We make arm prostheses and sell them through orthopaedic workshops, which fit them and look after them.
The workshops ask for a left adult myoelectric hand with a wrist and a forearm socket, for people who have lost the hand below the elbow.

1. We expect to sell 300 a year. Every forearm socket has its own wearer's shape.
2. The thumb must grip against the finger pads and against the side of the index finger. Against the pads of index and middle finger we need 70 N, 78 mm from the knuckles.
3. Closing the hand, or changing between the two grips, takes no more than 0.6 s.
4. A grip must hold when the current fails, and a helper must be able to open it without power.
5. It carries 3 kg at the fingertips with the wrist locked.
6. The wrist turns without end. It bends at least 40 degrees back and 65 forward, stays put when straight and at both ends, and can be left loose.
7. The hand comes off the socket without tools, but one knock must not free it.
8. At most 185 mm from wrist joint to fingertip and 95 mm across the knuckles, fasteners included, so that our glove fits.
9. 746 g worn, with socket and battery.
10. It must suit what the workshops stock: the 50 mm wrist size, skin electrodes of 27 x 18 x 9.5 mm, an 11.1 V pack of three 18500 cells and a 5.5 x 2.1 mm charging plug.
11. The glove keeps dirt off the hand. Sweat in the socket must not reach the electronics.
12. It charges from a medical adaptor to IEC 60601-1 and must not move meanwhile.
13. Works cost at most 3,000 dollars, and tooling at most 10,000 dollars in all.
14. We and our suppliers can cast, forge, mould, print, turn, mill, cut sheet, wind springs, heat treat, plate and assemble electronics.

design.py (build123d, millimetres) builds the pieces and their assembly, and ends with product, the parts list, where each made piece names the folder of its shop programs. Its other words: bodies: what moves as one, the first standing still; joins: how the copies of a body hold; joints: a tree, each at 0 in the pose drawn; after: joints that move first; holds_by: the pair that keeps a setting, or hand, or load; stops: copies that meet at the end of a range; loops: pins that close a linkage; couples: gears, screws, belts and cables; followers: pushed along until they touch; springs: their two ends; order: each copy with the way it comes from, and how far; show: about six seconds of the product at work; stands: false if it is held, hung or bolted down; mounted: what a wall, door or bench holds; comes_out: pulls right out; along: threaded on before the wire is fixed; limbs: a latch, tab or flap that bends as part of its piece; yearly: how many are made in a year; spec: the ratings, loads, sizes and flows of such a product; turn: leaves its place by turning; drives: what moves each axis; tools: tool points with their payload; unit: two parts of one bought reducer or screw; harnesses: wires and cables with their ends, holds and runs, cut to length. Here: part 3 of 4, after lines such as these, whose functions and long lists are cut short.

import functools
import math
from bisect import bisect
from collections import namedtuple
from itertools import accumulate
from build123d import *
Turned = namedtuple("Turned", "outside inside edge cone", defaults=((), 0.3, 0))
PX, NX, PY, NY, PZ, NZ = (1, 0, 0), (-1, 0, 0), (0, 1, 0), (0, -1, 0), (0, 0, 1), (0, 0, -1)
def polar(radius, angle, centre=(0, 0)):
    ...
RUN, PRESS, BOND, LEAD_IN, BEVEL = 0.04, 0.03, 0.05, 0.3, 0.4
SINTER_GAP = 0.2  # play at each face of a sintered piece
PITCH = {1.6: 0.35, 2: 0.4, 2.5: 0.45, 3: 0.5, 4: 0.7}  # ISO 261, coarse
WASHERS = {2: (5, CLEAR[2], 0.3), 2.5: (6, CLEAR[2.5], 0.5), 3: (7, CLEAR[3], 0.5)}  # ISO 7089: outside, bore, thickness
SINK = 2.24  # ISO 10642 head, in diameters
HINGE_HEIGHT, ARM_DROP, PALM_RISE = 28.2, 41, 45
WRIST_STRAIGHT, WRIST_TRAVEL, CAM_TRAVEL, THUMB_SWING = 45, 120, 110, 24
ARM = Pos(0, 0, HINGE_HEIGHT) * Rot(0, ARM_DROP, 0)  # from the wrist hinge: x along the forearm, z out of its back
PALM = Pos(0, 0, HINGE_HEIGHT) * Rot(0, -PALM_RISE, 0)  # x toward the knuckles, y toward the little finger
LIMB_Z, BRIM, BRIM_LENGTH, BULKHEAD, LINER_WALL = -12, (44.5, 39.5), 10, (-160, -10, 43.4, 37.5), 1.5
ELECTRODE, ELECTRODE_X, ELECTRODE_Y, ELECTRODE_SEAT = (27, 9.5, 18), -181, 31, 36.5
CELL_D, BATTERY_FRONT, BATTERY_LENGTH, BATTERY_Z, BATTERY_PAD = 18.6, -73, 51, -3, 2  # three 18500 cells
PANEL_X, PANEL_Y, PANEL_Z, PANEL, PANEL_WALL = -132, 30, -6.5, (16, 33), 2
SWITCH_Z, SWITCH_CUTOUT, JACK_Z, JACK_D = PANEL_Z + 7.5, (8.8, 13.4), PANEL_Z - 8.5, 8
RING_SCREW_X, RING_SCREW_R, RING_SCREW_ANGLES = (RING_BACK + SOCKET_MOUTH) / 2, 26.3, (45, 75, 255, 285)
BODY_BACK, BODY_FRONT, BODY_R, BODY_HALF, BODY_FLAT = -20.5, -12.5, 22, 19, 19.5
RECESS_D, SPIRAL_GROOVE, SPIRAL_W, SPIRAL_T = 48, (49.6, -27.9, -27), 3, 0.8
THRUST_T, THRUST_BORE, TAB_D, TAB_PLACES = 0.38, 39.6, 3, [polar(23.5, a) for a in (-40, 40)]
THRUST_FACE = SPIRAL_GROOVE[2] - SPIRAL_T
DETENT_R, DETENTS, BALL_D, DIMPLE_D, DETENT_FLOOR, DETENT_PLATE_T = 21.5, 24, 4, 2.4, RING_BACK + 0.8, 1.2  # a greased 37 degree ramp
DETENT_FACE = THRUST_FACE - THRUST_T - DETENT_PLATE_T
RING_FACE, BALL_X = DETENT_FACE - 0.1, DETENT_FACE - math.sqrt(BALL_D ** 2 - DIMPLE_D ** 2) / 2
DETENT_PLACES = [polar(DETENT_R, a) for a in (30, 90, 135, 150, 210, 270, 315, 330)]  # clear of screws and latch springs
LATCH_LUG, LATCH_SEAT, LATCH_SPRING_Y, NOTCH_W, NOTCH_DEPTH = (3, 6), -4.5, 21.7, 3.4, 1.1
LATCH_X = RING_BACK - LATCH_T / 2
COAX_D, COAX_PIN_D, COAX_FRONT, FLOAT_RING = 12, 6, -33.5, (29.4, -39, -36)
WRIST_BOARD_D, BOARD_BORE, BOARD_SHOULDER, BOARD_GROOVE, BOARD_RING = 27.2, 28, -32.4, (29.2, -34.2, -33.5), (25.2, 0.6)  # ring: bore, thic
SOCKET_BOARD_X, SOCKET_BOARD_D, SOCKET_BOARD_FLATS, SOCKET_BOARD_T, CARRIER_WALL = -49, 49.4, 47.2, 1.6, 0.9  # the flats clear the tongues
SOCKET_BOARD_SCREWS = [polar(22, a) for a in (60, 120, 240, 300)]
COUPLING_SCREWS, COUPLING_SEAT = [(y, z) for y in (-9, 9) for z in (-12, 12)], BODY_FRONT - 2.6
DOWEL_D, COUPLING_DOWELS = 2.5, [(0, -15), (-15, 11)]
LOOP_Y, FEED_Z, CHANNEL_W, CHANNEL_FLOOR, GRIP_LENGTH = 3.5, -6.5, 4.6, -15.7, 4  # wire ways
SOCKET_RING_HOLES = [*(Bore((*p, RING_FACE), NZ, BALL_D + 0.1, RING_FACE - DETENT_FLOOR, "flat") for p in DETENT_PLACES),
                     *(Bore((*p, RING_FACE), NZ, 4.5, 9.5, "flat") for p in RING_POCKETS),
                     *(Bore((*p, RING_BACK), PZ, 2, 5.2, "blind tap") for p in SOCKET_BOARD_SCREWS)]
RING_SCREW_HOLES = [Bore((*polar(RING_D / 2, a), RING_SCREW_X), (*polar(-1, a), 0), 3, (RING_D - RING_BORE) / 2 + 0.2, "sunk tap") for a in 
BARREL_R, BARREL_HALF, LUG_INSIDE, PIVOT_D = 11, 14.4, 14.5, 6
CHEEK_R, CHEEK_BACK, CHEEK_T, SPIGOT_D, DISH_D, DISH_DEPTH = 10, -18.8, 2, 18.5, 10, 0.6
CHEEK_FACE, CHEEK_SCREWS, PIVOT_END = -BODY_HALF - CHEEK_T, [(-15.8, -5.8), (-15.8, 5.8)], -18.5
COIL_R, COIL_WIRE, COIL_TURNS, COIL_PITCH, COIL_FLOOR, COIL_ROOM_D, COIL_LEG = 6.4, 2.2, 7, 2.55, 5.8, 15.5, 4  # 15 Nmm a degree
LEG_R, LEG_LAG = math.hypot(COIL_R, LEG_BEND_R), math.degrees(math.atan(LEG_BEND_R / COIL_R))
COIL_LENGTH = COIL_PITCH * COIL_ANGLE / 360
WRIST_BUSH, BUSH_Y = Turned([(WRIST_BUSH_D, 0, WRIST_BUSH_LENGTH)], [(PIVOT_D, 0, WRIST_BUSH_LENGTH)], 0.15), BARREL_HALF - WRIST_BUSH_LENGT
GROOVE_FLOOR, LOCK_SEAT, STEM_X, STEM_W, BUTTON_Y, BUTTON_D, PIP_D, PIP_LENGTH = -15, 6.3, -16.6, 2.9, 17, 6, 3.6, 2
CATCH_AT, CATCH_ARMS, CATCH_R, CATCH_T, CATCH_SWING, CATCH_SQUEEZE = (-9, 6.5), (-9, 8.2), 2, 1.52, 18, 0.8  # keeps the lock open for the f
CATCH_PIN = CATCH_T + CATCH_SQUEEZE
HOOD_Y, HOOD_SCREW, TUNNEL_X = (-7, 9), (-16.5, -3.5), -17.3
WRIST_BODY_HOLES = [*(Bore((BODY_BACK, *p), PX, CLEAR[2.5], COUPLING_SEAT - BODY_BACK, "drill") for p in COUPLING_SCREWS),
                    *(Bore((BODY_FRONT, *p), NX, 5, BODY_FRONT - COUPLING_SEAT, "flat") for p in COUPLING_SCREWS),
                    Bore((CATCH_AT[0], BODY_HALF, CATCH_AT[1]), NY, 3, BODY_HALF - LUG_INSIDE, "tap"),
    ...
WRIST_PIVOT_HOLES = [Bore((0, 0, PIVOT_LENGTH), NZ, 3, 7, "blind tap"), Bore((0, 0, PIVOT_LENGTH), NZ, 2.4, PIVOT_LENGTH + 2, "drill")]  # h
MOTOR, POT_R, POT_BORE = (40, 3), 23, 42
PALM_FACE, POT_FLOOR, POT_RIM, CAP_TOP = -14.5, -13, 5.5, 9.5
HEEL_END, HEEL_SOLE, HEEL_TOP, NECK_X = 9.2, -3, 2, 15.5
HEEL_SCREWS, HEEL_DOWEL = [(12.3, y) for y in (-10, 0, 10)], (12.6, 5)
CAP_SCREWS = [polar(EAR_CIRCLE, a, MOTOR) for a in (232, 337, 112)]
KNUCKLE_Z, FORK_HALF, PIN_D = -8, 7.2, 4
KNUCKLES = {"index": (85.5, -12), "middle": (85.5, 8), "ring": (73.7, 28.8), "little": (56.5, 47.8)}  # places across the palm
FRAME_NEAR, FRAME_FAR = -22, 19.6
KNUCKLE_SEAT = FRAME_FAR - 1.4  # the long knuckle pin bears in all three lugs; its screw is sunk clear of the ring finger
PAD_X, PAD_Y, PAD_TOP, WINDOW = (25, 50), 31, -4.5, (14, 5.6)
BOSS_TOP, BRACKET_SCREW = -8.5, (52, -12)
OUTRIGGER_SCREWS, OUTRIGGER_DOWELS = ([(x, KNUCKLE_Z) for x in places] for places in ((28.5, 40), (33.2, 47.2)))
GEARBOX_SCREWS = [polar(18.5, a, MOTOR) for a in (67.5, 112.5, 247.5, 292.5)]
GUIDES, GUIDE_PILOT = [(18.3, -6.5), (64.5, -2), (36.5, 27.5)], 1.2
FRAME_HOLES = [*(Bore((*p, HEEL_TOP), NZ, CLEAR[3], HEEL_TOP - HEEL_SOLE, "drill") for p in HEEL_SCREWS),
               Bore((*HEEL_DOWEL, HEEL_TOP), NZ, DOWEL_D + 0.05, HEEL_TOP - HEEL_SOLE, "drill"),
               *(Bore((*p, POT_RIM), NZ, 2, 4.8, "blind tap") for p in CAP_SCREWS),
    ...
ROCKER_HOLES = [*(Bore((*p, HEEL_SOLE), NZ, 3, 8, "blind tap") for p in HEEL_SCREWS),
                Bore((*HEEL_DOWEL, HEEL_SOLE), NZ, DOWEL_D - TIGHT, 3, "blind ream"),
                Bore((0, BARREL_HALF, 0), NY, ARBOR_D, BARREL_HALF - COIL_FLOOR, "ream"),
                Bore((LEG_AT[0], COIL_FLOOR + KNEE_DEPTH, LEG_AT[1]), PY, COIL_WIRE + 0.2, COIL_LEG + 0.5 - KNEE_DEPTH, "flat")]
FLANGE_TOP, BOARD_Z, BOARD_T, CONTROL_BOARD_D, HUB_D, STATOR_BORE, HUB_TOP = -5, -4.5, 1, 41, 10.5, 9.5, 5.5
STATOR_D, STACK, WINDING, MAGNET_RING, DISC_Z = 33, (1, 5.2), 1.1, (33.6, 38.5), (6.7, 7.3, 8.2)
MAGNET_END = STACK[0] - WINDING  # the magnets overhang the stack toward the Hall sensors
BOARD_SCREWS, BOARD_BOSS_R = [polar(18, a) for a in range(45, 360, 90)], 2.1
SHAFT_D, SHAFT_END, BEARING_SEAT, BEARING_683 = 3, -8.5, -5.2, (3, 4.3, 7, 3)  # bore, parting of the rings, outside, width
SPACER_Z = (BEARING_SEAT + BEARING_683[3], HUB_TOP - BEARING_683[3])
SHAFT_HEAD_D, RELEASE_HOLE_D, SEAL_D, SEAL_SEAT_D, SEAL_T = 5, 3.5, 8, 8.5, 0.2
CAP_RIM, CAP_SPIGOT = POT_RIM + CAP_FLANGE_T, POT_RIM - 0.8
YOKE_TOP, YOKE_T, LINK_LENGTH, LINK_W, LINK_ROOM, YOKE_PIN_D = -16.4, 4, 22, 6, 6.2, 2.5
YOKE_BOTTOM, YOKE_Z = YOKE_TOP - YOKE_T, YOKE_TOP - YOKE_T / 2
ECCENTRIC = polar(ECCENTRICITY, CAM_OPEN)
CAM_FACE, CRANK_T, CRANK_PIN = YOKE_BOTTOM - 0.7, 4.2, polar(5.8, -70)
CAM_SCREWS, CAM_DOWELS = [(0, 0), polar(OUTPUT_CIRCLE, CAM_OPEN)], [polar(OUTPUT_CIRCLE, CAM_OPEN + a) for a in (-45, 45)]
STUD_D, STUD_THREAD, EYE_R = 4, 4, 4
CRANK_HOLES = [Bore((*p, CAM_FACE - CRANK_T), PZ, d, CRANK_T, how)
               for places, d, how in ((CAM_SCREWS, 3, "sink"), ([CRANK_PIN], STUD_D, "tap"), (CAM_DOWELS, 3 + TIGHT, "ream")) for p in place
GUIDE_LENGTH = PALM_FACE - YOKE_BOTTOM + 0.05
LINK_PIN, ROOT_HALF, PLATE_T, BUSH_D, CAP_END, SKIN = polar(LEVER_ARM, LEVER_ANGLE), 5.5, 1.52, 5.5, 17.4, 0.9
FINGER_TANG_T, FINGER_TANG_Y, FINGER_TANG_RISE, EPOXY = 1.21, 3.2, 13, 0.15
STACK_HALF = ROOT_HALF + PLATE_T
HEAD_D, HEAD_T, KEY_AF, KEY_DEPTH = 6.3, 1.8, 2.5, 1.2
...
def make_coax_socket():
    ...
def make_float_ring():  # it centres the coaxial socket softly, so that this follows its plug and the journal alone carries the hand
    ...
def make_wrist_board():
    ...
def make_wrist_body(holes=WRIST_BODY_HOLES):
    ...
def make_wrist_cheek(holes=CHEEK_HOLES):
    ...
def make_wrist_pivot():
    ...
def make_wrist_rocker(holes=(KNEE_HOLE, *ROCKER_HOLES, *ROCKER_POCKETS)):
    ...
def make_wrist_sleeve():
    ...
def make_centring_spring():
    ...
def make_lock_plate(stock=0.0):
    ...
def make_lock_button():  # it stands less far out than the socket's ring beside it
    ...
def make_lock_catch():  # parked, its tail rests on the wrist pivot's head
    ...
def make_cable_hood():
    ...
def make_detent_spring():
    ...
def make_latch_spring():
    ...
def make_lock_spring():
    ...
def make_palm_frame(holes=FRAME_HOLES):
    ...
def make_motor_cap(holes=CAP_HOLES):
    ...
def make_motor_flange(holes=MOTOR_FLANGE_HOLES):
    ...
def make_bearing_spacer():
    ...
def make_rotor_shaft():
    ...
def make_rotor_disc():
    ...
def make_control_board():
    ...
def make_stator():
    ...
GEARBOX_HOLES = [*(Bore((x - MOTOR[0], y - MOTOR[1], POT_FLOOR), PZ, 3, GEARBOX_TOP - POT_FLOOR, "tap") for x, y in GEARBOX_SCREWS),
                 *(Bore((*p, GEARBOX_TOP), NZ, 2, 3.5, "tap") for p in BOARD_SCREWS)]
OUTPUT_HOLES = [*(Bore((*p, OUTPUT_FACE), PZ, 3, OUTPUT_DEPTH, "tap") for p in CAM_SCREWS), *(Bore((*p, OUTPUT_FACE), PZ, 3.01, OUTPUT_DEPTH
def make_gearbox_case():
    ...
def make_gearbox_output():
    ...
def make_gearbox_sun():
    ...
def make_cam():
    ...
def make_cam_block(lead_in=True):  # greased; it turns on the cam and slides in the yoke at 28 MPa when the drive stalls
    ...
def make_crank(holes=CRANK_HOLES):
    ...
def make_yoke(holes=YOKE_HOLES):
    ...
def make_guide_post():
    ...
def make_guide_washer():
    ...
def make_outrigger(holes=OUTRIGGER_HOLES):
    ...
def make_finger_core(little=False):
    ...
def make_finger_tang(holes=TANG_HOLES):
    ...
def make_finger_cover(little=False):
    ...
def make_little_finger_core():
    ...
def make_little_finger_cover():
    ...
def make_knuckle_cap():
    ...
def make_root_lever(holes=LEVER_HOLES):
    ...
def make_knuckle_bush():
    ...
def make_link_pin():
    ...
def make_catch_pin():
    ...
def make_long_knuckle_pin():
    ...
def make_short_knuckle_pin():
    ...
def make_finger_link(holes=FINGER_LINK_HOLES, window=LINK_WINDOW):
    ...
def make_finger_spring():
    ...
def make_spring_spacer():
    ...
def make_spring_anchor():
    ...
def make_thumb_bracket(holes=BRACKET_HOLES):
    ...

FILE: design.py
def make_thumb_carrier(holes=CARRIER_HOLES):
    with BuildPart() as carrier:
        with BuildSketch(across(CARRIER_X[0])):
            discs(CARRIER_R, (HINGE_Y, 0))
            span((CARRIER_FACE, HINGE_Y), (-CARRIER_R, CARRIER_R))
        extrude(amount=CARRIER_X[1] - CARRIER_X[0])
        with BuildSketch(across(LEVER_FACE + 1.5)):
            bar((HINGE_Y, 0), CARRIER_R, LEVER_EYE, EYE_R)
            Polygon((CARRIER_FACE, -CARRIER_R), polar(EYE_R, 200, LEVER_EYE), LEVER_EYE, (HINGE_Y, 0), align=None)
        extrude(amount=CARRIER_X[1] - LEVER_FACE - 1.5)
        rod((LEVER_FACE, *LEVER_EYE), PX, 7, 1.5)
        with BuildSketch(side(CARRIER_FACE)):  # stop peg
            SlotArc(Edge.make_circle(STOP_R, start_angle=STOP_ANGLE - STOP_ARC / 2, end_angle=STOP_ANGLE + STOP_ARC / 2), STOP_D)
        extrude(amount=STOP_LENGTH)
        drill(holes)
    return carrier.part


def make_link_sleeve():
    return turned(LINK_SLEEVE, LINK_SLEEVE_HOLES)


def make_rod_end():
    with BuildPart() as end:
        with BuildSketch():
            Circle(ROD_END_R)
            span((0, ROD_END_NECK), (-2.2, 2.2))
        extrude(amount=ROD_END_W / 2, both=True)
        rod((ROD_END_NECK, 0, 0), PX, 3, ROD_END_THREAD)
        Sphere(PIVOT_BALL_D / 2 + 0.02, mode=Mode.SUBTRACT)
    return end.part


def make_rod_end_ball():
    with BuildPart() as ball:
        Sphere(PIVOT_BALL_D / 2)
        turn(Turned([(STUD_D, -BALL_RISE - STUD_THREAD, -BALL_RISE), (5.6, -BALL_RISE, 0.5 - BALL_RISE), (4.2, 0.5 - BALL_RISE, 0)], edge=0.2))
        split(bisect_by=plan(BALL_TOP), keep=Keep.BOTTOM)
        key_socket(BALL_TOP, NZ, KEY_AF, 2.5)
    return ball.part


def nose_section(place, gap):
    """The gear housing's nose, whose two flats clock the thumb."""
    with BuildSketch(Plane(place * across(DRUM_FRONT).location), mode=Mode.PRIVATE) as nose:
        Circle(NOSE_D / 2 + gap)
        Rectangle(2 * (NOSE_FLAT + gap), 2 * NOSE_D, mode=Mode.INTERSECT)
    return nose.sketch


def make_gear_housing(holes=HOUSING_HOLES):
    worm_at = lambda x: (point(WORM_LINE, x, 0, 0), way(WORM_LINE, *PX))
    stop = STOP_ANGLE + WORM_DIP + DRUM_LEAN - STOP_ARC / 2
    with BuildPart() as housing:
        with BuildSketch(across(DRUM_BACK)):
            with Locations((0, DRUM_Z)):
                Circle(DRUM_R)
                Rectangle(2 * DRUM_HALF, 3 * DRUM_R, mode=Mode.INTERSECT)
        extrude(amount=2 * DRUM_R)
        split(bisect_by=Plane(worm_at(DRUM_FRONT)[0], z_dir=worm_at(0)[1]), keep=Keep.BOTTOM)
        extrude(nose_section(WORM_LINE, 0), NOSE_END - DRUM_FRONT)
        rod(*worm_at(GEARMOTOR_X[0]), GEARMOTOR_D + RUN, NOSE_END, Mode.SUBTRACT)
        rod((0, WHEEL_ROOM_HALF, 0), NY, WHEEL_ROOM_D, 2 * DRUM_HALF, Mode.SUBTRACT)
        with BuildSketch(side(DRUM_HALF)):  # its ends take the grip off the worm
            SlotArc(Edge.make_circle(STOP_R, start_angle=stop + 0.4, end_angle=stop + STOP_ARC + THUMB_SWING - 0.4), STOP_D + 0.1)
        extrude(amount=STOP_DEPTH, mode=Mode.SUBTRACT)
        drill(holes)
    return housing.part


def make_thumb_gauge():
    with BuildPart() as gauge:
        Box(*GAUGE, align=(Align.CENTER, Align.MAX, Align.CENTER))
    return gauge.part


def make_wheel_cover():
    return turned(WHEEL_COVER)


def make_worm():
    flank = math.tan(math.radians(20))
    root, crest, start = WORM_ROOT_D / 2, WORM_D / 2 + 0.1, -3 * WORM_LEAD
    half = lambda r: WORM_LEAD / 4 + (r - WORM_PITCH_D / 2) * flank
    with BuildPart() as groove:
        with BuildLine() as path:
            Helix(WORM_LEAD, WORM_LEAD, WORM_PITCH_D / 2)
        with BuildSketch(Plane.XZ):
            Polygon((root, -half(root)), (crest, -half(crest)), (crest, half(crest)), (root, half(root)), align=None)
        sweep(path=path.line, is_frenet=True)
    with BuildPart() as worm:
        turn(WORM)
        for k in range(6):
            add(Pos(0, 0, start + (k - 0.25) * WORM_LEAD) * Rot(0, 0, -90) * groove.part, mode=Mode.SUBTRACT)
        drill(WORM_HOLES)
    return worm.part


def make_worm_wheel():  # greased; hobbed straight across, without a throat
    pitch_r, pressure = MODULE * WHEEL_TEETH / 2, math.radians(20)
    base, root, tip = pitch_r * math.cos(pressure), pitch_r - 1.25 * MODULE, pitch_r + MODULE
    involute = lambda a: math.tan(a) - a
    half = lambda r: math.degrees((WORM_LEAD / 2 - BACKLASH) / (2 * pitch_r) + involute(pressure) - involute(math.acos(min(base / r, 1))))
    twist = math.degrees(WHEEL_W * math.tan(math.radians(LEAD_ANGLE)) / pitch_r)
    with BuildSketch(plan(-WHEEL_W / 2)) as teeth:
        with BuildLine():
            for k in range(WHEEL_TEETH):
                a, step = k * 360 / WHEEL_TEETH - twist / 2, 360 / WHEEL_TEETH
                for sense in (-1, 1):
                    ThreePointArc(*(polar(r, a + sense * half(r)) for r in (root, pitch_r, tip)))
                Line(polar(tip, a - half(tip)), polar(tip, a + half(tip)))
                Line(polar(root, a + half(root)), polar(root, a + step - half(root)))
        make_face()
    with BuildPart() as wheel:
        add(Solid.extrude_linear_with_rotation(teeth.sketch.face(), (0, 0, -WHEEL_W / 2), (0, 0, WHEEL_W), twist))
        turn(WORM_WHEEL._replace(outside=[(2 * tip + 2, -WHEEL_W / 2, WHEEL_W / 2)]), Mode.INTERSECT)
    return wheel.part


def make_wheel_spindle():
    return turned(WHEEL_SPINDLE, SPINDLE_HOLES)


def make_gearmotor():
    front, back = GEARMOTOR_X
    return turned(Turned([(GEARMOTOR_D, front, back)], [(MOTOR_SHAFT_D + 0.05, front, front + 4)]))


def make_gearmotor_shaft():
    with BuildPart() as shaft:
        rod((0, 0, GEARMOTOR_X[0] + 3.95), NZ, MOTOR_SHAFT_D - 0.01, 9.5)
        with BuildSketch(plan(GEARMOTOR_X[0])):
            span((0.6, 2), (-2, 2))
        extrude(amount=-6, mode=Mode.SUBTRACT)
    return shaft.part


@functools.cache
def thumb_skin(padded=False):
    return body(PAD_ROWS, count=34) if padded else body([(x, y - half, y + half, z0, z1, 2.4) for x, y, half, z0, z1 in THUMB_ROWS], 0, THUMB_TIP, 26)


@functools.cache
def thumb_blank():
    with BuildPart() as blank:
        rod(PINCH_BOSS, PY, PINCH_BOSS_D, PINCH_BOSS_LENGTH)
        fillet(blank.edges().sort_by(Axis.Y)[-1], 2.5)
        add(thumb_skin())
    return blank.part


@functools.cache
def pad_side():
    """All that lies on the gripping side of the pad's middle, where its mould parts."""
    middle = [(0, 0), (DRUM_FRONT, 0), (PAD_START, 0), *((x, (y0 + y1) / 2) for x, y0, y1, *_ in PAD_ROWS[3:-1]), (100, PINCH_AT[1] + 2)]
    with BuildPart() as half:
        with BuildSketch():
            with BuildLine():
                Spline(*middle)
                Polyline(middle[-1], (100, 30), (0, 30), middle[0])
            make_face()
        extrude(amount=30, both=True)
    return half.part


def nail_room(gap):
    length = NAIL_X[1] - NAIL_X[0]
    floor = Plane(Pos(NAIL_X[0], -2, NAIL_Z) * Rot(0, 0, NAIL_YAW) * Rot(0, -NAIL_SLOPE, 0) * Rot(90, 0, 0))
    with BuildPart() as room:
        with BuildSketch(floor) as outline:
            span((-gap, length - 10), (-NAIL_W / 2 - gap, NAIL_W / 2 + gap))
            fillet(outline.vertices().group_by(Axis.X)[0], 1.2)
            with Locations((length - 10, 0)):
                Ellipse(10 + gap, NAIL_W / 2 + gap)
        extrude(amount=12)
    return room.part


@functools.cache
def make_thumb_body():
    unrolled = Rot(THUMB_ROLL, 0, 0)
    with BuildPart() as thumb:
        add(thumb_blank())
        add(nail_room(SINTER_GAP), mode=Mode.SUBTRACT)
        extrude(nose_section(unrolled, 0.15), NOSE_END - DRUM_FRONT + SINTER_GAP, mode=Mode.SUBTRACT)
        for d, end in ((GEARMOTOR_D + 2 * SINTER_GAP, GEARMOTOR_X[1] + SINTER_GAP), (7.5, GEARMOTOR_X[1] + 5)):  # its shoulder keeps the motor in
            rod((0, 0, 0), PX, d, end, Mode.SUBTRACT)
        rod((GEARMOTOR_X[1] + 4, 0.5, 0.5), PX, 11, NAIL_X[0] - GEARMOTOR_X[1] - 6.5, Mode.SUBTRACT)  # hollow
        with BuildSketch(Plane(unrolled)):  # room of the gauge and its leads
            Polygon((0, 0), (0, -12), (DRUM_FRONT + 2, -12), (DRUM_FRONT + 3, -7.8), (GAUGE_X + GAUGE[0], -7.8), (GAUGE_X + GAUGE[0], 0), align=None)
        extrude(amount=GAUGE[2] / 2 + SINTER_GAP, both=True, mode=Mode.SUBTRACT)
        with BuildSketch(Plane(unrolled)):  # way of the motor's leads
            Polygon((0, 0), (0, -12), (DRUM_FRONT + 2, -12), (DRUM_FRONT + 3, -8.2), (NOSE_END + 1.5, -8.2), (NOSE_END + 6, -6.8), (GEARMOTOR_X[1] + 5, -6.6), (GEARMOTOR_X[1] + 5, 0), align=None)
        extrude(amount=1.3, both=True, mode=Mode.SUBTRACT)
        with BuildSketch(Plane(unrolled)):  # flat that passes the rod end
            Polygon((0, THUMB_FLAT), (PAD_START + 1, THUMB_FLAT), (PAD_START + 5, HINGE_Y), (0, HINGE_Y), align=None)
        extrude(amount=10, both=True, mode=Mode.SUBTRACT)
    return thumb.part


@functools.cache
def pad_envelope():
    with BuildPart() as envelope:
        add(thumb_skin(True))
        split(bisect_by=Plane(PINCH_AT, z_dir=PINCH_WAY), keep=Keep.BOTTOM)
        with BuildSketch():  # its root slants away from the thumb link
            Polygon((PAD_START, -20), (100, -20), (100, 25), (PAD_START + 18, 25), (PAD_START, 1), align=None)
        extrude(amount=25, both=True, mode=Mode.INTERSECT)
    return envelope.part


def make_thumb_cover():
    with BuildPart() as cover:
        add(pad_envelope())
        add(thumb_blank(), mode=Mode.SUBTRACT)
    return cover.part


def make_thumb_nail():
    with BuildPart() as nail:
        add(thumb_skin())
        add(nail_room(0), mode=Mode.INTERSECT)
    return nail.part


def make_thumb_board():
    with BuildPart() as board:
        with BuildSketch():
            RectangleRounded(*THUMB_BOARD, THUMB_BOARD_R)
        extrude(amount=BOARD_T)
    return board.part


def make_capacitor():
    with BuildPart() as capacitor:
        Box(*CAPACITOR, align=(Align.CENTER, Align.CENTER, Align.MIN))
        chamfer(capacitor.edges().group_by(Axis.Z)[-1], 0.2)
    return capacitor.part


def make_board_pad():
    with BuildPart() as pad:
        with BuildSketch():
            Rectangle(15, 17)
        extrude(amount=-BOARD_PAD_T)
    return pad.part


def make_board_wrap():
    with BuildPart() as wrap:
        with BuildSketch(across(0)):
            Circle(DRUM_R + WRAP_T)
            Circle(DRUM_R, mode=Mode.SUBTRACT)
            span((DRUM_HALF - 0.5, 20), (-20, 20), Mode.SUBTRACT)
        extrude(amount=WRAP_HALF, both=True)
        with BuildSketch(side(0)):  # window over the board
            with Locations((0, -4.5)):
                RectangleRounded(2 * TIE_X - TIE_W - 3, 9, 1)
        extrude(amount=20, mode=Mode.SUBTRACT)
        with BuildSketch(across(SADDLE_X[0])):  # saddle that clamps the thumb lead on the board
            span((-20, -DRUM_HALF - BOARD_PAD_T - BOARD_T - SINTER_GAP), (SADDLE_AT[1] - SADDLE_W / 2, SADDLE_AT[1] + SADDLE_W / 2))
            Circle(DRUM_R + WRAP_T, mode=Mode.INTERSECT)
            bar(SADDLE_AT, LEAD_D / 2, (0, SADDLE_AT[1]), LEAD_D / 2, Mode.SUBTRACT)
        extrude(amount=SADDLE_X[1] - SADDLE_X[0])
    return wrap.part


def make_cable_tie():
    with BuildPart() as tie:
        for grow, mode in ((TIE_T, Mode.ADD), (0, Mode.SUBTRACT)):
            with BuildSketch(across(0)):
                Circle(DRUM_R + WRAP_T + grow)
                span((DRUM_HALF + grow, 20), (-20, 20), Mode.SUBTRACT)
            extrude(amount=TIE_W / 2, both=True, mode=mode)
        with Locations(Rot(TIE_HEAD_ANGLE, 0, 0) * Pos(0, DRUM_R + WRAP_T + 0.1 + TIE_HEAD[1] / 2, 0)):
            Box(*TIE_HEAD)
            with Locations((0, TIE_HEAD[1] / 2, 0)):
                Box(TIE_W, 1.2, TIE_T)
    return tie.part


# ================================================================ standard parts
HEADS = {"ISO4762": {2: (3.8, 2, 1.5), 2.5: (4.5, 2.5, 2), 3: (5.5, 3, 2.5)}, "ISO7380": {2.5: (4.7, 1.4, 1.5), 3: (5.7, 1.65, 2)},
         "ISO10642": {2: (2 * SINK, 0, 1.3), 3: (3 * SINK, 0, 2)}, "TAPPING": {2.9: (5.5, 2.4, 0)},
         "ISO7045": {2: (4, 1.6, 0), 3: (5.6, 2.4, 0)}, "ISO4026": {2: (2, 0, 0.9)}}  # head diameter, head height, key (0: cross recess)


@functools.cache
def make_screw(standard, d, length):
    head, high, key = HEADS[standard][d]
    r, rim = d / 2, head / 2
    crown = {"ISO4762": [(r, 0), (rim, 0), (rim, 0.9 * high), (rim - 0.1 * high, high)], "ISO10642": [(r, r - rim), (rim, 0)], "ISO4026": [(r, 0)]}
    dome = [(r, 0), (rim, 0), (rim, 0.25 * high), (0.85 * rim, 0.65 * high), (0.55 * rim, high)]
    with BuildPart() as screw:
        with BuildSketch(Plane.XZ):
            Polygon((0, -length), (0.76 * r, -length), (r, 0.24 * r - length), *crown.get(standard, dome), (0, high), align=None)
        revolve(axis=Axis.Z)
        if key:
            key_socket(high, NZ, key, 0.55 * key)
        else:
            with BuildSketch(plan(high)):
                Rectangle(d, 0.5)
                Rectangle(0.5, d)
            extrude(amount=-1, mode=Mode.SUBTRACT)
    return screw.part


def tube(d, bore, length):
    with BuildPart() as piece:
        with BuildSketch():
            Circle(d / 2)
            if bore:
                Circle(bore / 2, mode=Mode.SUBTRACT)
        extrude(amount=length)
    return piece.part


def split_ring(d, bore, length):
    with BuildPart() as ring:
        add(tube(d, bore, length))
        Box(d, 1, 3 * length, align=(Align.MIN, Align.CENTER, Align.CENTER), mode=Mode.SUBTRACT)
    return ring.part


@functools.cache
def make_dowel(d, length):
    return turned(Turned([(d, 0, length)], edge=d / 10))


def make_ball():
    with BuildPart() as ball:
        Sphere(BALL_D / 2)
    return ball.part


def make_o_ring(bore, cord):
    with BuildPart() as ring:
        Torus((bore + cord) / 2, cord / 2)
    return ring.part


def rings(bearing):
    bore, parting, outside, width = bearing
    return tube(parting, bore, width), tube(outside, parting + 0.06, width)


# ================================================================ places
WRIST = Pos(0, 0, HINGE_HEIGHT)
AXIAL = ARM * facing((0, 0, 0), PX, PY)  # z along the forearm
RING_SCREWS = [ARM * facing((RING_SCREW_X, *polar(RING_SCREW_R, a)), (0, *polar(1, a))) for a in RING_SCREW_ANGLES]
LATCHES = [AXIAL * plane.location for plane in latch_planes(LATCH_X)]
GRIP_PLACE = ARM * facing(((BODY_BACK + CHANNEL_FLOOR) / 2, BODY_HALF, FEED_Z), NY)
CATCH = ARM * facing((CATCH_AT[0], BODY_HALF, CATCH_AT[1]), PY, PX)
DRIVE = PALM * Pos(*MOTOR)
CARRIER = PALM * ROOT
SPINDLE = CARRIER * facing((0, 0, 0), PY, PX)
HOUSING = CARRIER * DRUM
WORM_AXIS = HOUSING * WORM_LINE * facing((0, 0, 0), PX, PZ)
THUMB = HOUSING * WORM_LINE * Rot(-THUMB_ROLL, 0, 0)
THUMB_BOARD_PLACE = HOUSING * facing((THUMB_BOARD_X, -DRUM_HALF - BOARD_PAD_T, DRUM_Z), NY, PX)
SOCKET_BOARD_PLACE = AXIAL * facing((0, 0, SOCKET_BOARD_X), NZ, NX)
FINGERS = {name: PALM * Pos(x, y, KNUCKLE_Z) * Rot(0, PALM_RISE, 0) for name, (x, y) in KNUCKLES.items()}
LINKS = {name: PALM * facing((x + LINK_REACH[0], y, KNUCKLE_Z + LINK_REACH[1]), PY, (LINK_LENGTH, 0, KNUCKLE_Z + LINK_REACH[1] - YOKE_Z)) for name, (x, y) in KNUCKLES.items()}
LINK_WAY = (CRANK_BALL - LEVER_BALL).normalized()
LINK_SIDE = LINK_WAY.cross(Vector(PZ))
ROD_ENDS = [PALM * facing(CRANK_BALL, LINK_SIDE.cross(LINK_WAY), -LINK_WAY), PALM * facing(LEVER_BALL, LINK_SIDE, LINK_WAY)]
BALLS = [PALM * facing(CRANK_BALL, NZ), PALM * facing(LEVER_BALL, way(ROOT, *NX))]
WORM_PHASE = -120  # puts a groove of the worm on a tooth of the wheel

DRIVEN, SPRUNG = ("index", "middle"), ("ring", "little")

if __name__ == "__main__":
    electrode, lever, bush, link_pin, cap, cover = make_electrode(), make_root_lever(), make_knuckle_bush(), make_link_pin(), make_knuckle_cap(), make_finger_cover()
    link, spring, spacer, anchor, short_pin = make_finger_link(), make_finger_spring(), make_spring_spacer(), make_spring_anchor(), make_short_knuckle_pin()
    post, washer, tie, rod_end, rod_ball = make_guide_post(), make_guide_washer(), make_cable_tie(), make_rod_end(), make_rod_end_ball()
    (rotor_inner, rotor_outer), tang, latch = rings(BEARING_683), make_finger_tang(), make_latch_slide()
    bracket_face = (BRACKET_SCREW[0], MOTOR[1] - POT_R - ARM_T, BRACKET_SCREW[1])
    assembly = Compound(children=[
        ARM * make_forearm_socket(),  # Forearm socket-1
        ARM * make_inner_socket(),  # Inner socket-1
        *[ARM * place * make_screw("TAPPING", 2.9, 6.5) for place in brim_places()],  # Brim screw
        *[ARM * Pos(ELECTRODE_X, 0, LIMB_Z) * Rot(a, 0, 0) * electrode for a in (0, 180)],  # Electrode
        ARM * Pos(BATTERY_FRONT, 0, BATTERY_Z) * make_battery(),  # Battery-1
        ARM * Pos(BATTERY_FRONT, 0, BATTERY_Z) * make_battery_wrap(),  # Battery wrap-1
        ARM * facing((BATTERY_FRONT - BATTERY_LENGTH, 0, LIMB_Z), NX) * tube(14, 0, BATTERY_PAD),  # Battery pad-1
        ARM * facing((PANEL_X, PANEL_Y, SWITCH_Z), PY, PX) * make_switch(),  # Switch-1
        ARM * facing((PANEL_X, PANEL_Y, JACK_Z), PY, PX) * make_jack(),  # Charging jack-1
        ARM * facing((PANEL_X, PANEL_Y - PANEL_WALL, JACK_Z), NY, PX) * make_jack_nut(),  # Jack nut-1
        AXIAL * make_socket_ring(),  # Socket ring-1
        *[place * make_screw("ISO10642", 3, 6) for place in RING_SCREWS],  # Ring screw
        AXIAL * make_journal_liner(),  # Journal liner-1
        *[AXIAL * Pos(*p, DETENT_FLOOR) * make_detent_spring() for p in DETENT_PLACES],  # Detent spring
        *[AXIAL * Pos(*p, BALL_X) * make_ball() for p in DETENT_PLACES],  # Detent ball
        AXIAL * Pos(0, 0, DETENT_FACE) * make_detent_plate(),  # Detent plate-1
        AXIAL * Pos(0, 0, THRUST_FACE - THRUST_T) * make_thrust_washer(),  # Thrust washer-1
        AXIAL * Pos(0, 0, THRUST_FACE) * split_ring(SPIRAL_GROOVE[0], SPIRAL_GROOVE[0] - 2 * SPIRAL_W, SPIRAL_T),  # Spiral ring-1
        *[place * latch for place in LATCHES],  # Latch slide
        *[place * facing((LATCH_SEAT, LATCH_SPRING_Y, 0), PX) * make_latch_spring() for place in LATCHES],  # Latch spring
        AXIAL * make_board_carrier(),  # Board carrier-1
        SOCKET_BOARD_PLACE * make_socket_board(),  # Socket board-1
        *[SOCKET_BOARD_PLACE * Pos(*p, SOCKET_BOARD_T) * make_screw("ISO4762", 2, 14) for p in SOCKET_BOARD_SCREWS],  # Socket board screw
        AXIAL * make_coax_plug(),  # Coaxial plug-1
        AXIAL * make_coax_socket(),  # Coaxial socket-1
        AXIAL * make_coupling_ring(),  # Coupling ring-1
        AXIAL * Pos(0, 0, FLOAT_RING[1]) * make_float_ring(),  # Float ring-1
        AXIAL * Pos(0, 0, COAX_FRONT) * make_wrist_board(),  # Wrist board-1
        AXIAL * Pos(0, 0, BOARD_GROOVE[1]) * split_ring(BOARD_GROOVE[0], *BOARD_RING),  # Board ring-1
        *[AXIAL * Pos(*p, COUPLING_SEAT) * make_screw("ISO4762", 2.5, 10) for p in COUPLING_SCREWS],  # Coupling screw
        *[AXIAL * Pos(*p, BODY_BACK - 3) * make_dowel(DOWEL_D, 6) for p in COUPLING_DOWELS],  # Locating dowel
        ARM * make_wrist_body(),  # Wrist body-1
        ARM * make_lock_plate(),  # Lock plate-1
        ARM * facing((STEM_X, LOCK_SEAT, 0), PY) * make_lock_spring(),  # Lock spring-1
        ARM * Pos(STEM_X, BUTTON_Y, 0) * make_lock_button(),  # Lock button-1
        CATCH * make_lock_catch(),  # Lock catch-1
        CATCH * Pos(0, 0, CATCH_T + CATCH_SQUEEZE / 2) * make_o_ring(PIN_D, 1),  # Catch O-ring-1
        CATCH * facing((0, 0, CATCH_PIN), NZ) * make_catch_pin(),  # Catch pin-1
        GRIP_PLACE * tube(CHANNEL_W + 0.4, 3, GRIP_LENGTH),  # Cable grip-1
        ARM * make_cable_hood(),  # Cable hood-1
        ARM * Pos(*HOOD_SCREW, BODY_FLAT + 2) * make_screw("ISO4762", 2, 6),  # Hood screw-1
        ARM * make_wrist_cheek(),  # Wrist cheek-1
        *[ARM * facing((x, CHEEK_FACE, z), NY) * make_screw("ISO10642", 2, 6) for x, z in CHEEK_SCREWS],  # Cheek screw
        ARM * facing((0, BODY_HALF, 0), NY) * make_wrist_pivot(),  # Wrist pivot-1
        ARM * facing((0, CHEEK_FACE + DISH_DEPTH, 0), NY) * make_screw("ISO7380", 3, 8),  # Pivot screw-1
        ARM * facing((0, (COIL_FLOOR - LUG_INSIDE - COIL_LENGTH) / 2, 0), PY, PX) * Rot(0, 0, LEG_LAG) * make_centring_spring(),  # Centring spring-1
        PALM * make_wrist_rocker(),  # Wrist rocker-1
        PALM * facing((0, 0, 0), PY) * make_wrist_sleeve(),  # Wrist sleeve-1
        *[PALM * facing((0, y, 0), PY) * turned(WRIST_BUSH) for y in (-BARREL_HALF, BUSH_Y)],  # Wrist bush
        PALM * Pos(*HEEL_DOWEL, HEEL_SOLE - 3) * make_dowel(DOWEL_D, 6),  # Locating dowel-3
        PALM * make_palm_frame(),  # Palm frame-1
        *[PALM * Pos(*p, HEEL_TOP) * make_screw("ISO7380", 3, 12) for p in HEEL_SCREWS],  # Heel screw
        DRIVE * make_gearbox_case(),  # Gearbox case-1
        DRIVE * make_gearbox_output(),  # Gearbox output-1
        DRIVE * make_gearbox_sun(),  # Gearbox sun-1
        *[PALM * facing((*p, PALM_FACE), NZ) * make_screw("ISO7380", 3, 6) for p in GEARBOX_SCREWS[:2]],  # Gearbox screw
        DRIVE * make_motor_flange(),  # Motor flange-1
        *[DRIVE * Pos(0, 0, z) * rotor_outer for z in (BEARING_SEAT, SPACER_Z[1])],  # Rotor bearing outer
        *[DRIVE * Pos(0, 0, z) * rotor_inner for z in (BEARING_SEAT, SPACER_Z[1])],  # Rotor bearing inner
        DRIVE * make_bearing_spacer(),  # Bearing spacer-1
        DRIVE * Pos(0, 0, BOARD_Z) * make_control_board(),  # Control board-1
        *[DRIVE * Pos(*p, BOARD_Z + BOARD_T) * make_screw("ISO4762", 2, 5) for p in BOARD_SCREWS],  # Control board screw
        DRIVE * make_stator(),  # Motor stator-1
        DRIVE * Pos(0, 0, MAGNET_END) * tube(MAGNET_RING[1], MAGNET_RING[0], DISC_Z[1] - MAGNET_END),  # Motor rotor-1
        DRIVE * make_rotor_disc(),  # Rotor disc-1
        DRIVE * make_rotor_shaft(),  # Rotor shaft-1
        DRIVE * make_motor_cap(),  # Motor cap-1
        DRIVE * Pos(0, 0, CAP_TOP - SEAL_T) * tube(SEAL_D, 0, SEAL_T),  # Release seal-1
        *[PALM * Pos(*p, CAP_RIM) * make_screw("ISO7045", 2, 5) for p in CAP_SCREWS],  # Cap screw
        DRIVE * Pos(*ECCENTRIC) * make_cam(),  # Cam-1
        DRIVE * Pos(*ECCENTRIC, YOKE_BOTTOM) * make_cam_block(),  # Cam block-1
        *[DRIVE * Pos(*p, CAM_FACE - 4) * make_dowel(3, 12) for p in CAM_DOWELS],  # Crank dowel
        DRIVE * make_crank(),  # Crank-1
        *[DRIVE * facing((*p, CAM_FACE - CRANK_T), NZ) * make_screw("ISO10642", 3, 12) for p in CAM_SCREWS],  # Cam screw
        PALM * make_yoke(),  # Yoke-1
        *[PALM * facing((*p, PALM_FACE), NZ) * post for p in GUIDES],  # Guide post
        *[PALM * facing((*p, PALM_FACE - GUIDE_LENGTH), NZ) * tube(*WASHERS[2.5]) for p in GUIDES],  # Guide screw washer
        *[PALM * facing((*p, PALM_FACE - GUIDE_LENGTH - WASHERS[2.5][2]), NZ) * make_screw("ISO7380", 2.5, 12) for p in GUIDES],  # Guide screw
        *[PALM * facing(hole.at, hole.along) * make_dowel(YOKE_PIN_D, 14) for hole in YOKE_HOLES[:2]],  # Yoke pin
        PALM * make_outrigger(),  # Outrigger-1
        *[PALM * facing((x, OUTRIGGER_FOOT, z), PY) * make_screw("ISO4762", 2.5, 8) for x, z in OUTRIGGER_SCREWS],  # Outrigger screw
        PALM * facing((OUTRIGGER_DOWELS[0][0], PAD_Y - 3, KNUCKLE_Z), PY) * make_dowel(DOWEL_D, 6),  # Locating dowel-4
        PALM * facing((OUTRIGGER_DOWELS[1][0], PAD_Y - 3, KNUCKLE_Z), PY) * make_dowel(DOWEL_D, 6),  # Locating dowel-5
        *[FINGERS[f] * make_finger_core(False) for f in ("index", "middle", "ring")],  # Finger core
        *[FINGERS[f] * cover for f in ("index", "middle", "ring")],  # Finger cover
        FINGERS["little"] * make_little_finger_core(),  # Little finger core-1
        FINGERS["little"] * make_little_finger_cover(),  # Little finger cover-1
        *[place * cap for place in FINGERS.values()],  # Knuckle cap
        *[place * side(y).location * tang for place in FINGERS.values() for y in (-FINGER_TANG_Y, FINGER_TANG_Y + FINGER_TANG_T)],  # Finger tang
        *[place * side(y).location * lever for place in FINGERS.values() for y in (-ROOT_HALF, STACK_HALF)],  # Root lever
        *[place * Rot(90, 0, 0) * bush for place in FINGERS.values()],  # Knuckle bush
        *[place * Pos(0, 0, -STACK_HALF) * link_pin for place in LINKS.values()],  # Link pin
        *[place * Pos(0, 0, STACK_HALF) * make_screw("ISO7380", 2.5, 4) for place in LINKS.values()],  # Link pin screw
        *[LINKS[f] * link for f in DRIVEN],  # Finger link
        *[LINKS[f] * spring for f in SPRUNG],  # Finger spring
        *[LINKS[f] * Pos(x, 0, z) * spacer for f in SPRUNG for x, z in ((0, -ANCHOR_OFFSET), (0, ANCHOR_OFFSET - EYE_SPACER), (-LINK_LENGTH, -ANCHOR_OFFSET))],  # Spring spacer
        *[LINKS[f] * facing((-LINK_LENGTH, 0, ANCHOR_OFFSET - EYE_SPACER), NZ) * anchor for f in SPRUNG],  # Spring anchor
        PALM * facing((KNUCKLES["index"][0], FRAME_NEAR, KNUCKLE_Z), PY) * make_long_knuckle_pin(),  # Long knuckle pin-1
        PALM * facing((KNUCKLES["middle"][0], KNUCKLE_SEAT, KNUCKLE_Z), PY) * make_screw("ISO7380", 2.5, 4),  # Knuckle pin screw-1
        *[PALM * facing((KNUCKLES[f][0], y, KNUCKLE_Z), NY) * short_pin for f, y in zip(SPRUNG, (FRAME_FAR + SHORT_PIN, OUTRIGGER_END))],  # Short knuckle pin
        PALM * facing((KNUCKLES["ring"][0], FRAME_FAR + 0.1, KNUCKLE_Z), PY) * washer,  # Guide washer-1
        PALM * make_thumb_bracket(),  # Thumb bracket-1
        *[PALM * facing((*p, PALM_FACE - FOOT_T), NZ) * make_screw("ISO7380", 3, 16) for p in GEARBOX_SCREWS[2:]],  # Bracket foot screw
        PALM * facing(bracket_face, NY) * tube(*WASHERS[3]),  # Bracket washer-1
        PALM * facing(bracket_face, NY) * Pos(0, 0, WASHERS[3][2]) * make_screw("ISO7045", 3, 8),  # Bracket screw-1
        CARRIER * make_thumb_carrier(),  # Thumb carrier-1
        CARRIER * facing((sum(FORK_X) / 2 - 11, HINGE_Y, 0), PX) * make_dowel(PIN_D, 22),  # Carrier pin-1
        PALM * facing(LEVER_BALL + LINK_WAY * ROD_END_NECK, LINK_WAY) * make_link_sleeve(),  # Link sleeve-1
        *[place * rod_end for place in ROD_ENDS],  # Rod end
        *[place * rod_ball for place in BALLS],  # Rod end ball
        SPINDLE * make_wheel_spindle(),  # Wheel spindle-1
        SPINDLE * Pos(0, 0, SLIP_RING[1] + 0.1) * split_ring(WHEEL_SHAFT_D + RUN, SLIP_RING[0], SLIP_RING[2] - SLIP_RING[1] - 0.2),  # Tolerance ring-1
        SPINDLE * make_worm_wheel(),  # Worm wheel-1
        HOUSING * make_gear_housing(),  # Gear housing-1
        HOUSING * WORM_LINE * Pos(GAUGE_X, -NOSE_FLAT, 0) * make_thumb_gauge(),  # Thumb gauge-1
        HOUSING * facing((0, 0, 0), PY) * make_wheel_cover(),  # Wheel cover-1
        WORM_AXIS * Pos(0, 0, WORM_ROOM_END - 3) * turned(WORM_BUSH),  # Worm bush-1
        WORM_AXIS * Pos(0, 0, WORM_ROOM_END) * tube(*WASHERS[3]),  # Worm thrust washer-1
        WORM_AXIS * Pos(0, 0, WORM_HUB[1]) * tube(*WASHERS[2]),  # Motor thrust washer-1
        WORM_AXIS * Rot(0, 0, WORM_PHASE) * make_worm(),  # Worm-1
        WORM_AXIS * Rot(0, 0, WORM_PHASE) * facing((3.6, 0, sum(WORM_HUB) / 2), PX) * make_screw("ISO4026", 2, 3),  # Worm screw-1
        WORM_AXIS * make_gearmotor(),  # Thumb motor-1
        WORM_AXIS * Rot(0, 0, WORM_PHASE) * make_gearmotor_shaft(),  # Thumb motor shaft-1
        THUMB * make_thumb_body(),  # Thumb body-1
        THUMB * make_thumb_cover(),  # Thumb cover-1
        THUMB * make_thumb_nail(),  # Thumb inset-1
        THUMB_BOARD_PLACE * make_board_pad(),  # Board pad-1
        THUMB_BOARD_PLACE * make_thumb_board(),  # Thumb board-1
        THUMB_BOARD_PLACE * Pos(*CAPACITOR_AT, BOARD_T) * make_capacitor(),  # Thumb capacitor-1
        HOUSING * Pos(0, 0, DRUM_Z) * make_board_wrap(),  # Board wrap-1
        *[HOUSING * Pos(x, 0, DRUM_Z) * tie for x in (-TIE_X, TIE_X)],  # Cable tie
    ])

# ================================================================ product
def threads(holes):
    return [{"male": False, "d": h.d, "pitch": PITCH[h.d], "from": h.at, "to": Vector(h.at) + Vector(h.along) * h.depth} for h in holes if "tap" in h.how]


def pin_thread(length, d=3):
    return [{"male": True, "d": d, "pitch": PITCH[d], "from": (0, 0, length + PIN_RELIEF), "to": (0, 0, length + PIN_THREAD)}]


def made(name, material, finish, **more):
    return {name: {"folder": name.lower().replace(" ", "_"), "material": material, "finish": finish, **more}}


def bought(name, what, **more):
    return {name: {"bought": what, **more}}


def copies(name, *numbers):
    return [f"{name}-{k}" for k in numbers]


def ones(*names):
    return [f"{name}-1" for name in names]


AL6061, AL7075, STAINLESS, BRONZE, ACETAL = "aluminium 6061-T6", "aluminium 7075-T6", "stainless steel 303", "phosphor bronze", "acetal (POM)"
SILICONE_LOOK = "milky clear silicone"
MAIN_MOTOR = "frameless brushless outrunner motor 38.5 x 7.4, 12 V 24 W, 55 mNm, 110 mNm peak, 4200 rpm"
GEARBOX = "flat compound planetary gearbox 42 x 10, 100:1, self-locking, 6 Nm peak, fixed by its rim, output flange 22 in a four-point bearing for 10 Nm of tilt"
GEARMOTOR = "DC gear motor 10 x 27 with 64:1 planetary head, 12 V 1.5 W, 50 mNm, 90 mNm peak, 240 rpm"
COAX = "coaxial slip ring connector, 4 contacts, 5 A"
ROD_END = "miniature rod end, M3 male, with a hardened 7.5 ball on an M4 stud, 30 degrees each way"

ALONG_ARM, ARM_BACK = Vector(way(ARM, *PX)), Vector(way(ARM, *PZ))
DISTAL, ACROSS, DORSAL = (Vector(way(PALM, *axis)) for axis in (PX, PY, PZ))
CLOSING, SWINGING = Vector(way(CARRIER, *PX)), Vector(way(CARRIER, *PY))
ALONG_DRUM, ALONG_WORM = Vector(way(HOUSING, *PX)), Vector(way(WORM_AXIS, *PZ))
GRIP_FORCE, GRIP_ARM, GRIP_PEAK = 70, 78, 5.2  # N between the thumb and the two driven fingers, its distance from the knuckles, Nm at the cam


def put(names, toward=None, travel=30, **more):
    step = {"put": [names] if isinstance(names, str) else names, **more}
    return step if toward is None else {**step, "from": tuple(toward), "travel": travel}


def group(name, *steps):
    return {"group": name, "steps": list(steps)}


def finger_copies(k):
    core, cover = (f"Finger {what}-{k}" if k < 4 else f"Little finger {what}-1" for what in ("core", "cover"))
    return dict(core=core, cover=cover, cap=f"Knuckle cap-{k}", near=f"Root lever-{2 * k - 1}", far=f"Root lever-{2 * k}", bush=f"Knuckle bush-{k}",
                pin=f"Link pin-{k}", screw=f"Link pin screw-{k}", near_tang=f"Finger tang-{2 * k - 1}", far_tang=f"Finger tang-{2 * k}")


def finger_spacers(k):
    return copies("Spring spacer", 3 * k - 8, 3 * k - 7) if k > 2 else []


def finger_link(k):
    return f"Finger spring-{k - 2}" if k > 2 else f"Finger link-{k}"


def finger_joins(k):
    c = finger_copies(k)
    return [[c["cover"], c["core"], "overmould"], [c["cap"], c["core"], "glue"], *([c[tang], c["core"], "glue"] for tang in ("near_tang", "far_tang")),
            *([c["bush"], c[plate], "press"] for plate in ("near", "near_tang", "far_tang", "far"))]


def finger_steps(k, name):
    c, toward_wrist, behind = finger_copies(k), way(LINKS[name], *NX), way(Rot(0, -FINGER_TANG_RISE, 0), *NX)
    return group(name, put(c["core"]), put(c["cover"], in_place="poured"), put([c["near_tang"], c["far_tang"]], behind, 45), put(c["bush"], NY),
                 put(c["cap"], (-0.2, 0, 1)), put(c["near"], NY), put(c["far"], PY),
                 *(put(piece, toward_wrist) for piece in (*finger_spacers(k), finger_link(k))), put(c["pin"], NY), put(c["screw"], PY))


DIGITS, DETENT_COPIES, LATCH_COPIES = (list(enumerate(places, 1)) for places in (KNUCKLES, DETENT_PLACES, LATCHES))
BUS = {"+BAT": "red", "DATA": "white", "GND": "black", "CLOCK": "grey"}  # the four contacts of the coaxial connector
COAX_PINS = [(net, polar(3.2, 180 - 90 * k)) for k, net in enumerate(BUS)]
THUMB_BUS = {net.replace("+BAT", "+THUMB"): colour for net, colour in BUS.items()}
GAUGE_LEAD = {"+3V3": "red", "FORCE_P": "green", "FORCE_N": "white", "GND": "black"}
FEED, BATTERY_LEAD, PANEL_LEAD = ("+BAT", "+BAT", "GND", "GND", "DATA", "CLOCK"), ("CELLS", "CELLS", "NTC", "GND", "GND"), ("ON", "LAMP", "GND", "ADAPTOR", "GND")


def wire_end(on, by, place, at, out, **more):
    return {"on": on, "by": by, "at": point(place, *at), "out": way(place, *out), **more}


def led(place, *points):
    return [point(place, *p) for p in points]


def loop_plug(sense, mate):
    return {"by": "DF11 2x2", "at": point(WRIST, 2.5, -1, 43), "out": (0, sense, 0.1 * sense), "row": PX, "body": "wrist", "mates": mate,
            "after": "Pivot screw-1"}


def electrode_lead(k, sense, signal, colour):
    return {"name": f"Electrode {k}", "after": f"Electrode-{k}",
            "ends": {"electrode": wire_end(f"Electrode-{k}", "lead", ARM, (ELECTRODE_X + ELECTRODE[0] / 2, sense * (ELECTRODE_SEAT + 2), LIMB_Z - 5), PX, row=ARM_BACK),
                     "board": {"board": "Socket board-1", "ref": f"J{2 + k}", "keyed": "colour of the signal wire"}},
            "holds": {"tape": {"by": "tape", "on": "Inner socket-1", "at": point(ARM, -147, 24 * sense, -24), "along": way(ARM, 1, -0.9 * sense, -0.6)}},
            "runs": [["electrode", 29, point(ARM, -160, 36 * sense, LIMB_Z - 5), "tape", 140,
                      *led(ARM, (-136, 10 * sense, -31), (-129, 14 * sense, -22), (-112, 17 * sense, -24), (-88, 17 * sense, -18), (-66, 16 * sense, -12)), "board"]],
            "wires": [[net, f"electrode.{pin}", f"board.{pin}", f"AWG30 silicone {shade}", 0.01] for pin, (net, shade) in enumerate((("VEMG", "red"), (signal, colour), ("GND", "black")), 1)]}


product = {
    "name": "Myoelectric prosthetic hand with flexion wrist and forearm socket",
    "yearly": 300,
    "pieces": {
        **made("Forearm socket", "PA12", "#d9a179 paint"),
        **made("Inner socket", "PA12", "white plastic"),
        **made("Socket board", "FR4", "green"),
        **made("Socket ring", AL6061, "#6b5522 anodised aluminium", threads=threads(SOCKET_RING_HOLES + RING_SCREW_HOLES)),
        **made("Detent spring", "spring steel", "steel"),
        **made("Coupling ring", AL6061, "#c9a445 anodised aluminium"),
        **made("Detent plate", "tool steel O1", "blackened steel"),
        **made("Latch slide", "stainless steel 304", "stainless steel"),
        **made("Latch spring", "spring steel", "steel"),
        **made("Board carrier", "PA12", "black plastic"),
        **made("Float ring", "rubber EPDM", "black rubber"),
        **made("Wrist board", "FR4", "green"),
        **made("Wrist body", AL7075, "#d8c491 anodised aluminium", threads=threads(WRIST_BODY_HOLES)),
        **made("Lock plate", "stainless steel 420", "stainless steel"),
        **made("Lock spring", "spring steel", "steel"),
        **made("Lock button", "PA12", "black plastic"),
        **made("Lock catch", "stainless steel 304", "stainless steel"),
        **made("Catch pin", STAINLESS, "stainless steel", threads=pin_thread(CATCH_PIN)),
        **made("Cable hood", "PA12", "#e9e2dc plastic"),
        **made("Wrist cheek", AL7075, "#121215 anodised aluminium"),
        **made("Wrist pivot", STAINLESS, "stainless steel", threads=threads(WRIST_PIVOT_HOLES)),
        **made("Centring spring", "spring steel", "steel"),
        **made("Wrist rocker", AL7075, "#b9ac8c anodised aluminium", threads=threads(ROCKER_HOLES)),

        **made("Palm frame", AL7075, "#a39d9c anodised aluminium", threads=threads(FRAME_HOLES)),
        **made("Motor flange", AL6061, "aluminium"),
        **made("Bearing spacer", AL6061, "aluminium"),
        **made("Control board", "FR4", "green"),
        **made("Rotor disc", AL7075, "aluminium"),
        **made("Rotor shaft", STAINLESS, "stainless steel"),
        **made("Motor cap", AL6061, "#3d3a3e anodised aluminium"),
        **made("Cam", "alloy steel 42CrMo4", "blackened steel"),
        **made("Cam block", BRONZE, "bronze"),
        **made("Crank", AL7075, "aluminium", threads=threads(CRANK_HOLES)),
        **made("Yoke", AL7075, "#5a524b anodised aluminium", threads=threads(YOKE_HOLES)),
        **made("Guide washer", ACETAL, "black plastic"),
        **made("Guide post", BRONZE, "bronze"),
        **made("Outrigger", AL7075, "#121215 anodised aluminium", threads=threads(OUTRIGGER_HOLES)),
        **made("Finger core", "PA12", "#14182a plastic"),
        **made("Finger cover", "silicone", SILICONE_LOOK),
        **made("Little finger core", "PA12", "#14182a plastic"),
        **made("Little finger cover", "silicone", SILICONE_LOOK),
        **made("Knuckle cap", "PA12", "#e4e2de plastic"),
        **made("Root lever", "stainless steel 304", "stainless steel"),
        **made("Knuckle bush", BRONZE, "bronze"),
        **made("Link pin", STAINLESS, "#5c514a steel", threads=threads(LINK_PIN_HOLES)),
        **made("Finger link", AL7075, "#121215 anodised aluminium"),
        **made("Spring spacer", BRONZE, "bronze"),
        **made("Spring anchor", STAINLESS, "stainless steel", threads=pin_thread(ANCHOR_LENGTH, 2.5)),
        **made("Long knuckle pin", STAINLESS, "#5c514a steel", threads=threads(LONG_PIN_HOLES)),
        **made("Short knuckle pin", STAINLESS, "#5c514a steel", threads=pin_thread(SHORT_PIN)),
        **made("Thumb bracket", AL7075, "#4a4138 anodised aluminium"),
        **made("Thumb carrier", AL7075, "#f4f4f2 anodised aluminium", threads=threads(CARRIER_HOLES)),
        **made("Link sleeve", AL6061, "#f4f4f2 anodised aluminium", threads=threads(LINK_SLEEVE_HOLES)),
        **made("Wheel spindle", STAINLESS, "stainless steel"),
        **made("Worm wheel", BRONZE, "bronze"),
        **made("Gear housing", AL7075, "#8d8a72 anodised aluminium", threads=threads(HOUSING_HOLES)),
        **made("Wheel cover", BRONZE, "bronze"),
        **made("Worm", "stainless steel 420", "stainless steel", threads=threads(WORM_HOLES)),
        **made("Thumb body", "PA12", "#17151a plastic"),
        **made("Thumb cover", "silicone", SILICONE_LOOK),
        **made("Thumb inset", "PA12", "#62625f plastic"),
        **made("Thumb board", "FR4", "green"),
        **made("Board wrap", "PA12", "#2c5a44 plastic"),
        **made("Journal liner", ACETAL, "black plastic"),
        **made("Thrust washer", BRONZE, "bronze"),
        **made("Finger tang", AL7075, "#121215 anodised aluminium"),
        **made("Wrist sleeve", AL7075, "#5a524b anodised aluminium"),
        **bought("Electrode", "myoelectric electrode with amplifier 27 x 18 x 9.5, 5 to 16 V", finish="grey plastic", material="ABS", grams=4.5),
        **bought("Battery", "lithium-ion battery pack 3S 18500, 11.1 V 1500 mAh, with protection, balancer and thermistor", finish="blue plastic", material="PVC", grams=105),  # PVC is only its sleeve
        **bought("Battery wrap", "self-adhesive foam tape 1.5 x 38 x 120", finish="black foam", material="foam", grams=0.3),
        **bought("Battery pad", "self-adhesive foam pad 14 x 3", finish="black foam", material="foam", grams=0.1),
        **bought("Switch", "snap-in rocker switch 15 x 10.5 with LED, 24 V 3 A", finish="black plastic", material="PA6", grams=2),
        **bought("Charging jack", "JACK 5.5x2.1"),
        **bought("Jack nut", "ISO4035 M8x1"),
        **bought("Detent ball", "BALL 4"),
        **bought("Spiral ring", "internal spiral retaining ring for a 48 bore, 49.6 x 43.6 x 0.8", finish="stainless steel", material="stainless spring steel 301", grams=2.7, flexible=True),
        **bought("Board ring", "internal spiral retaining ring for a 28 bore, 29.2 x 25.2 x 0.6", finish="stainless steel", material="stainless spring steel 301", grams=0.8, flexible=True),
        **bought("Catch O-ring", "ORING 4x1"),
        **bought("Coaxial plug", COAX, finish="brass", material="PBT-GF30", grams=2),
        **bought("Coaxial socket", COAX, finish="black plastic", material="PBT-GF30", grams=3),
        **bought("Cable grip", "slit strain-relief sleeve 3 x 5 x 4", finish="black rubber", material="rubber EPDM", grams=0.1),
        **bought("Wrist bush", "PTFE-lined wrapped plain bearing 6 x 8 x 4, ISO 3547", finish="steel", material="steel DC01", grams=0.65),
        **bought("Gearbox case", GEARBOX, finish="steel", material="steel C45", grams=54, threads=threads(GEARBOX_HOLES)),
        **bought("Gearbox output", GEARBOX, finish="steel", material="steel C45", grams=5, threads=threads(OUTPUT_HOLES)),
        **bought("Gearbox sun", GEARBOX, finish="steel", material="steel C45", grams=0.3),
        **bought("Motor stator", MAIN_MOTOR, finish="copper", material="electrical steel M270-35A", grams=26),
        **bought("Motor rotor", MAIN_MOTOR, finish="blackened steel", material="steel C45", grams=13),
        **bought("Rotor bearing outer", "BEARING 683"),
        **bought("Rotor bearing inner", "BEARING 683"),
        **bought("Yoke pin", "hardened and ground dowel pin 2.5 x 14, ISO 8734, stainless C1", finish="stainless steel", material="stainless steel 420", grams=0.53),
        **bought("Finger spring", "close-wound extension spring 1 x 6 x 26 with full loops, DIN 2097", finish="steel", material="spring steel", grams=1.7),
        **bought("Rod end", ROD_END, finish="steel", material="stainless steel 420", grams=1.8,
                 threads=[{"male": True, "d": 3, "pitch": PITCH[3], "from": (ROD_END_NECK, 0, 0), "to": (ROD_END_NECK + ROD_END_THREAD, 0, 0)}]),
        **bought("Rod end ball", ROD_END, finish="steel", material="bearing steel 100Cr6", grams=2,
                 threads=[{"male": True, "d": STUD_D, "pitch": PITCH[STUD_D], "from": (0, 0, -BALL_RISE), "to": (0, 0, -BALL_RISE - STUD_THREAD)}]),
        **bought("Thumb motor", GEARMOTOR, finish="steel", material="steel C45", grams=12),
        **bought("Thumb motor shaft", GEARMOTOR, finish="steel", material="steel C45", grams=0.3),
        **bought("Tolerance ring", "corrugated tolerance ring 7 x 8 x 4.8, slips at 1.4 Nm", finish="stainless steel", material="stainless spring steel 301", grams=0.2, flexible=True),
        **bought("Worm bush", "sintered bronze bush 3 x 5 x 3, ISO 2795", finish="bronze", material="sintered bronze", grams=0.3),
        **bought("Thumb capacitor", "tantalum capacitor 47 uF 25 V, EIA 7343-20", finish="#d2541c plastic", material="bakelite", grams=0.2),
        **bought("Thumb gauge", "foil strain gauge sensor 5 x 4.8, full bridge 1000 ohm, encapsulated, with leads", finish="#b5701e plastic", material="PET", grams=0.02),
        **bought("Board pad", "double-sided insulating foam tape 15 x 17 x 0.5", finish="grey foam", material="foam", grams=0.1),
        **bought("Release seal", "self-adhesive polyester dot 8 x 0.2", finish="#3d3a3e plastic", material="PET", grams=0.02),
        **bought("Cable tie", "cable tie 2.5 x 140", finish="black plastic", material="PA6", grams=0.35, flexible=True),
        **bought("Bracket washer", "ISO7089 M3"),
        **bought("Worm thrust washer", "ISO7089 M3", finish="brass"),
        **bought("Motor thrust washer", "ISO7089 M2", finish="brass"),
        # Every screw, threaded pin, stud and rod end that goes into metal takes medium-strength threadlocker.
        **{name: {"bought": size, "finish": "stainless steel"} for name, size in {
            "Brim screw": "TAPPING 2.9x6.5", "Socket board screw": "ISO4762 M2x14", "Coupling screw": "ISO4762 M2.5x10", "Hood screw": "ISO4762 M2x6",
            "Cheek screw": "ISO10642 M2x6", "Pivot screw": "ISO7380 M3x8", "Heel screw": "ISO7380 M3x12", "Gearbox screw": "ISO7380 M3x6",
            "Control board screw": "ISO4762 M2x5", "Cap screw": "ISO7045 M2x5", "Ring screw": "ISO10642 M3x6", "Guide screw": "ISO7380 M2.5x12",
            "Outrigger screw": "ISO4762 M2.5x8", "Link pin screw": "ISO7380 M2.5x4", "Bracket foot screw": "ISO7380 M3x16", "Bracket screw": "ISO7045 M3x8",
            "Worm screw": "ISO4026 M2x3", "Locating dowel": "ISO2338 2.5x6", "Crank dowel": "ISO2338 3x12",
            "Carrier pin": "ISO2338 4x22", "Knuckle pin screw": "ISO7380 M2.5x4", "Guide screw washer": "ISO7089 M2.5"}.items()},
        **bought("Cam screw", "ISO10642 M3x12", finish="zinc steel"),  # class 10.9
    },
    "mounted": ["Inner socket-1"],  # it hangs on the wearer's elbow
    "stands": False,
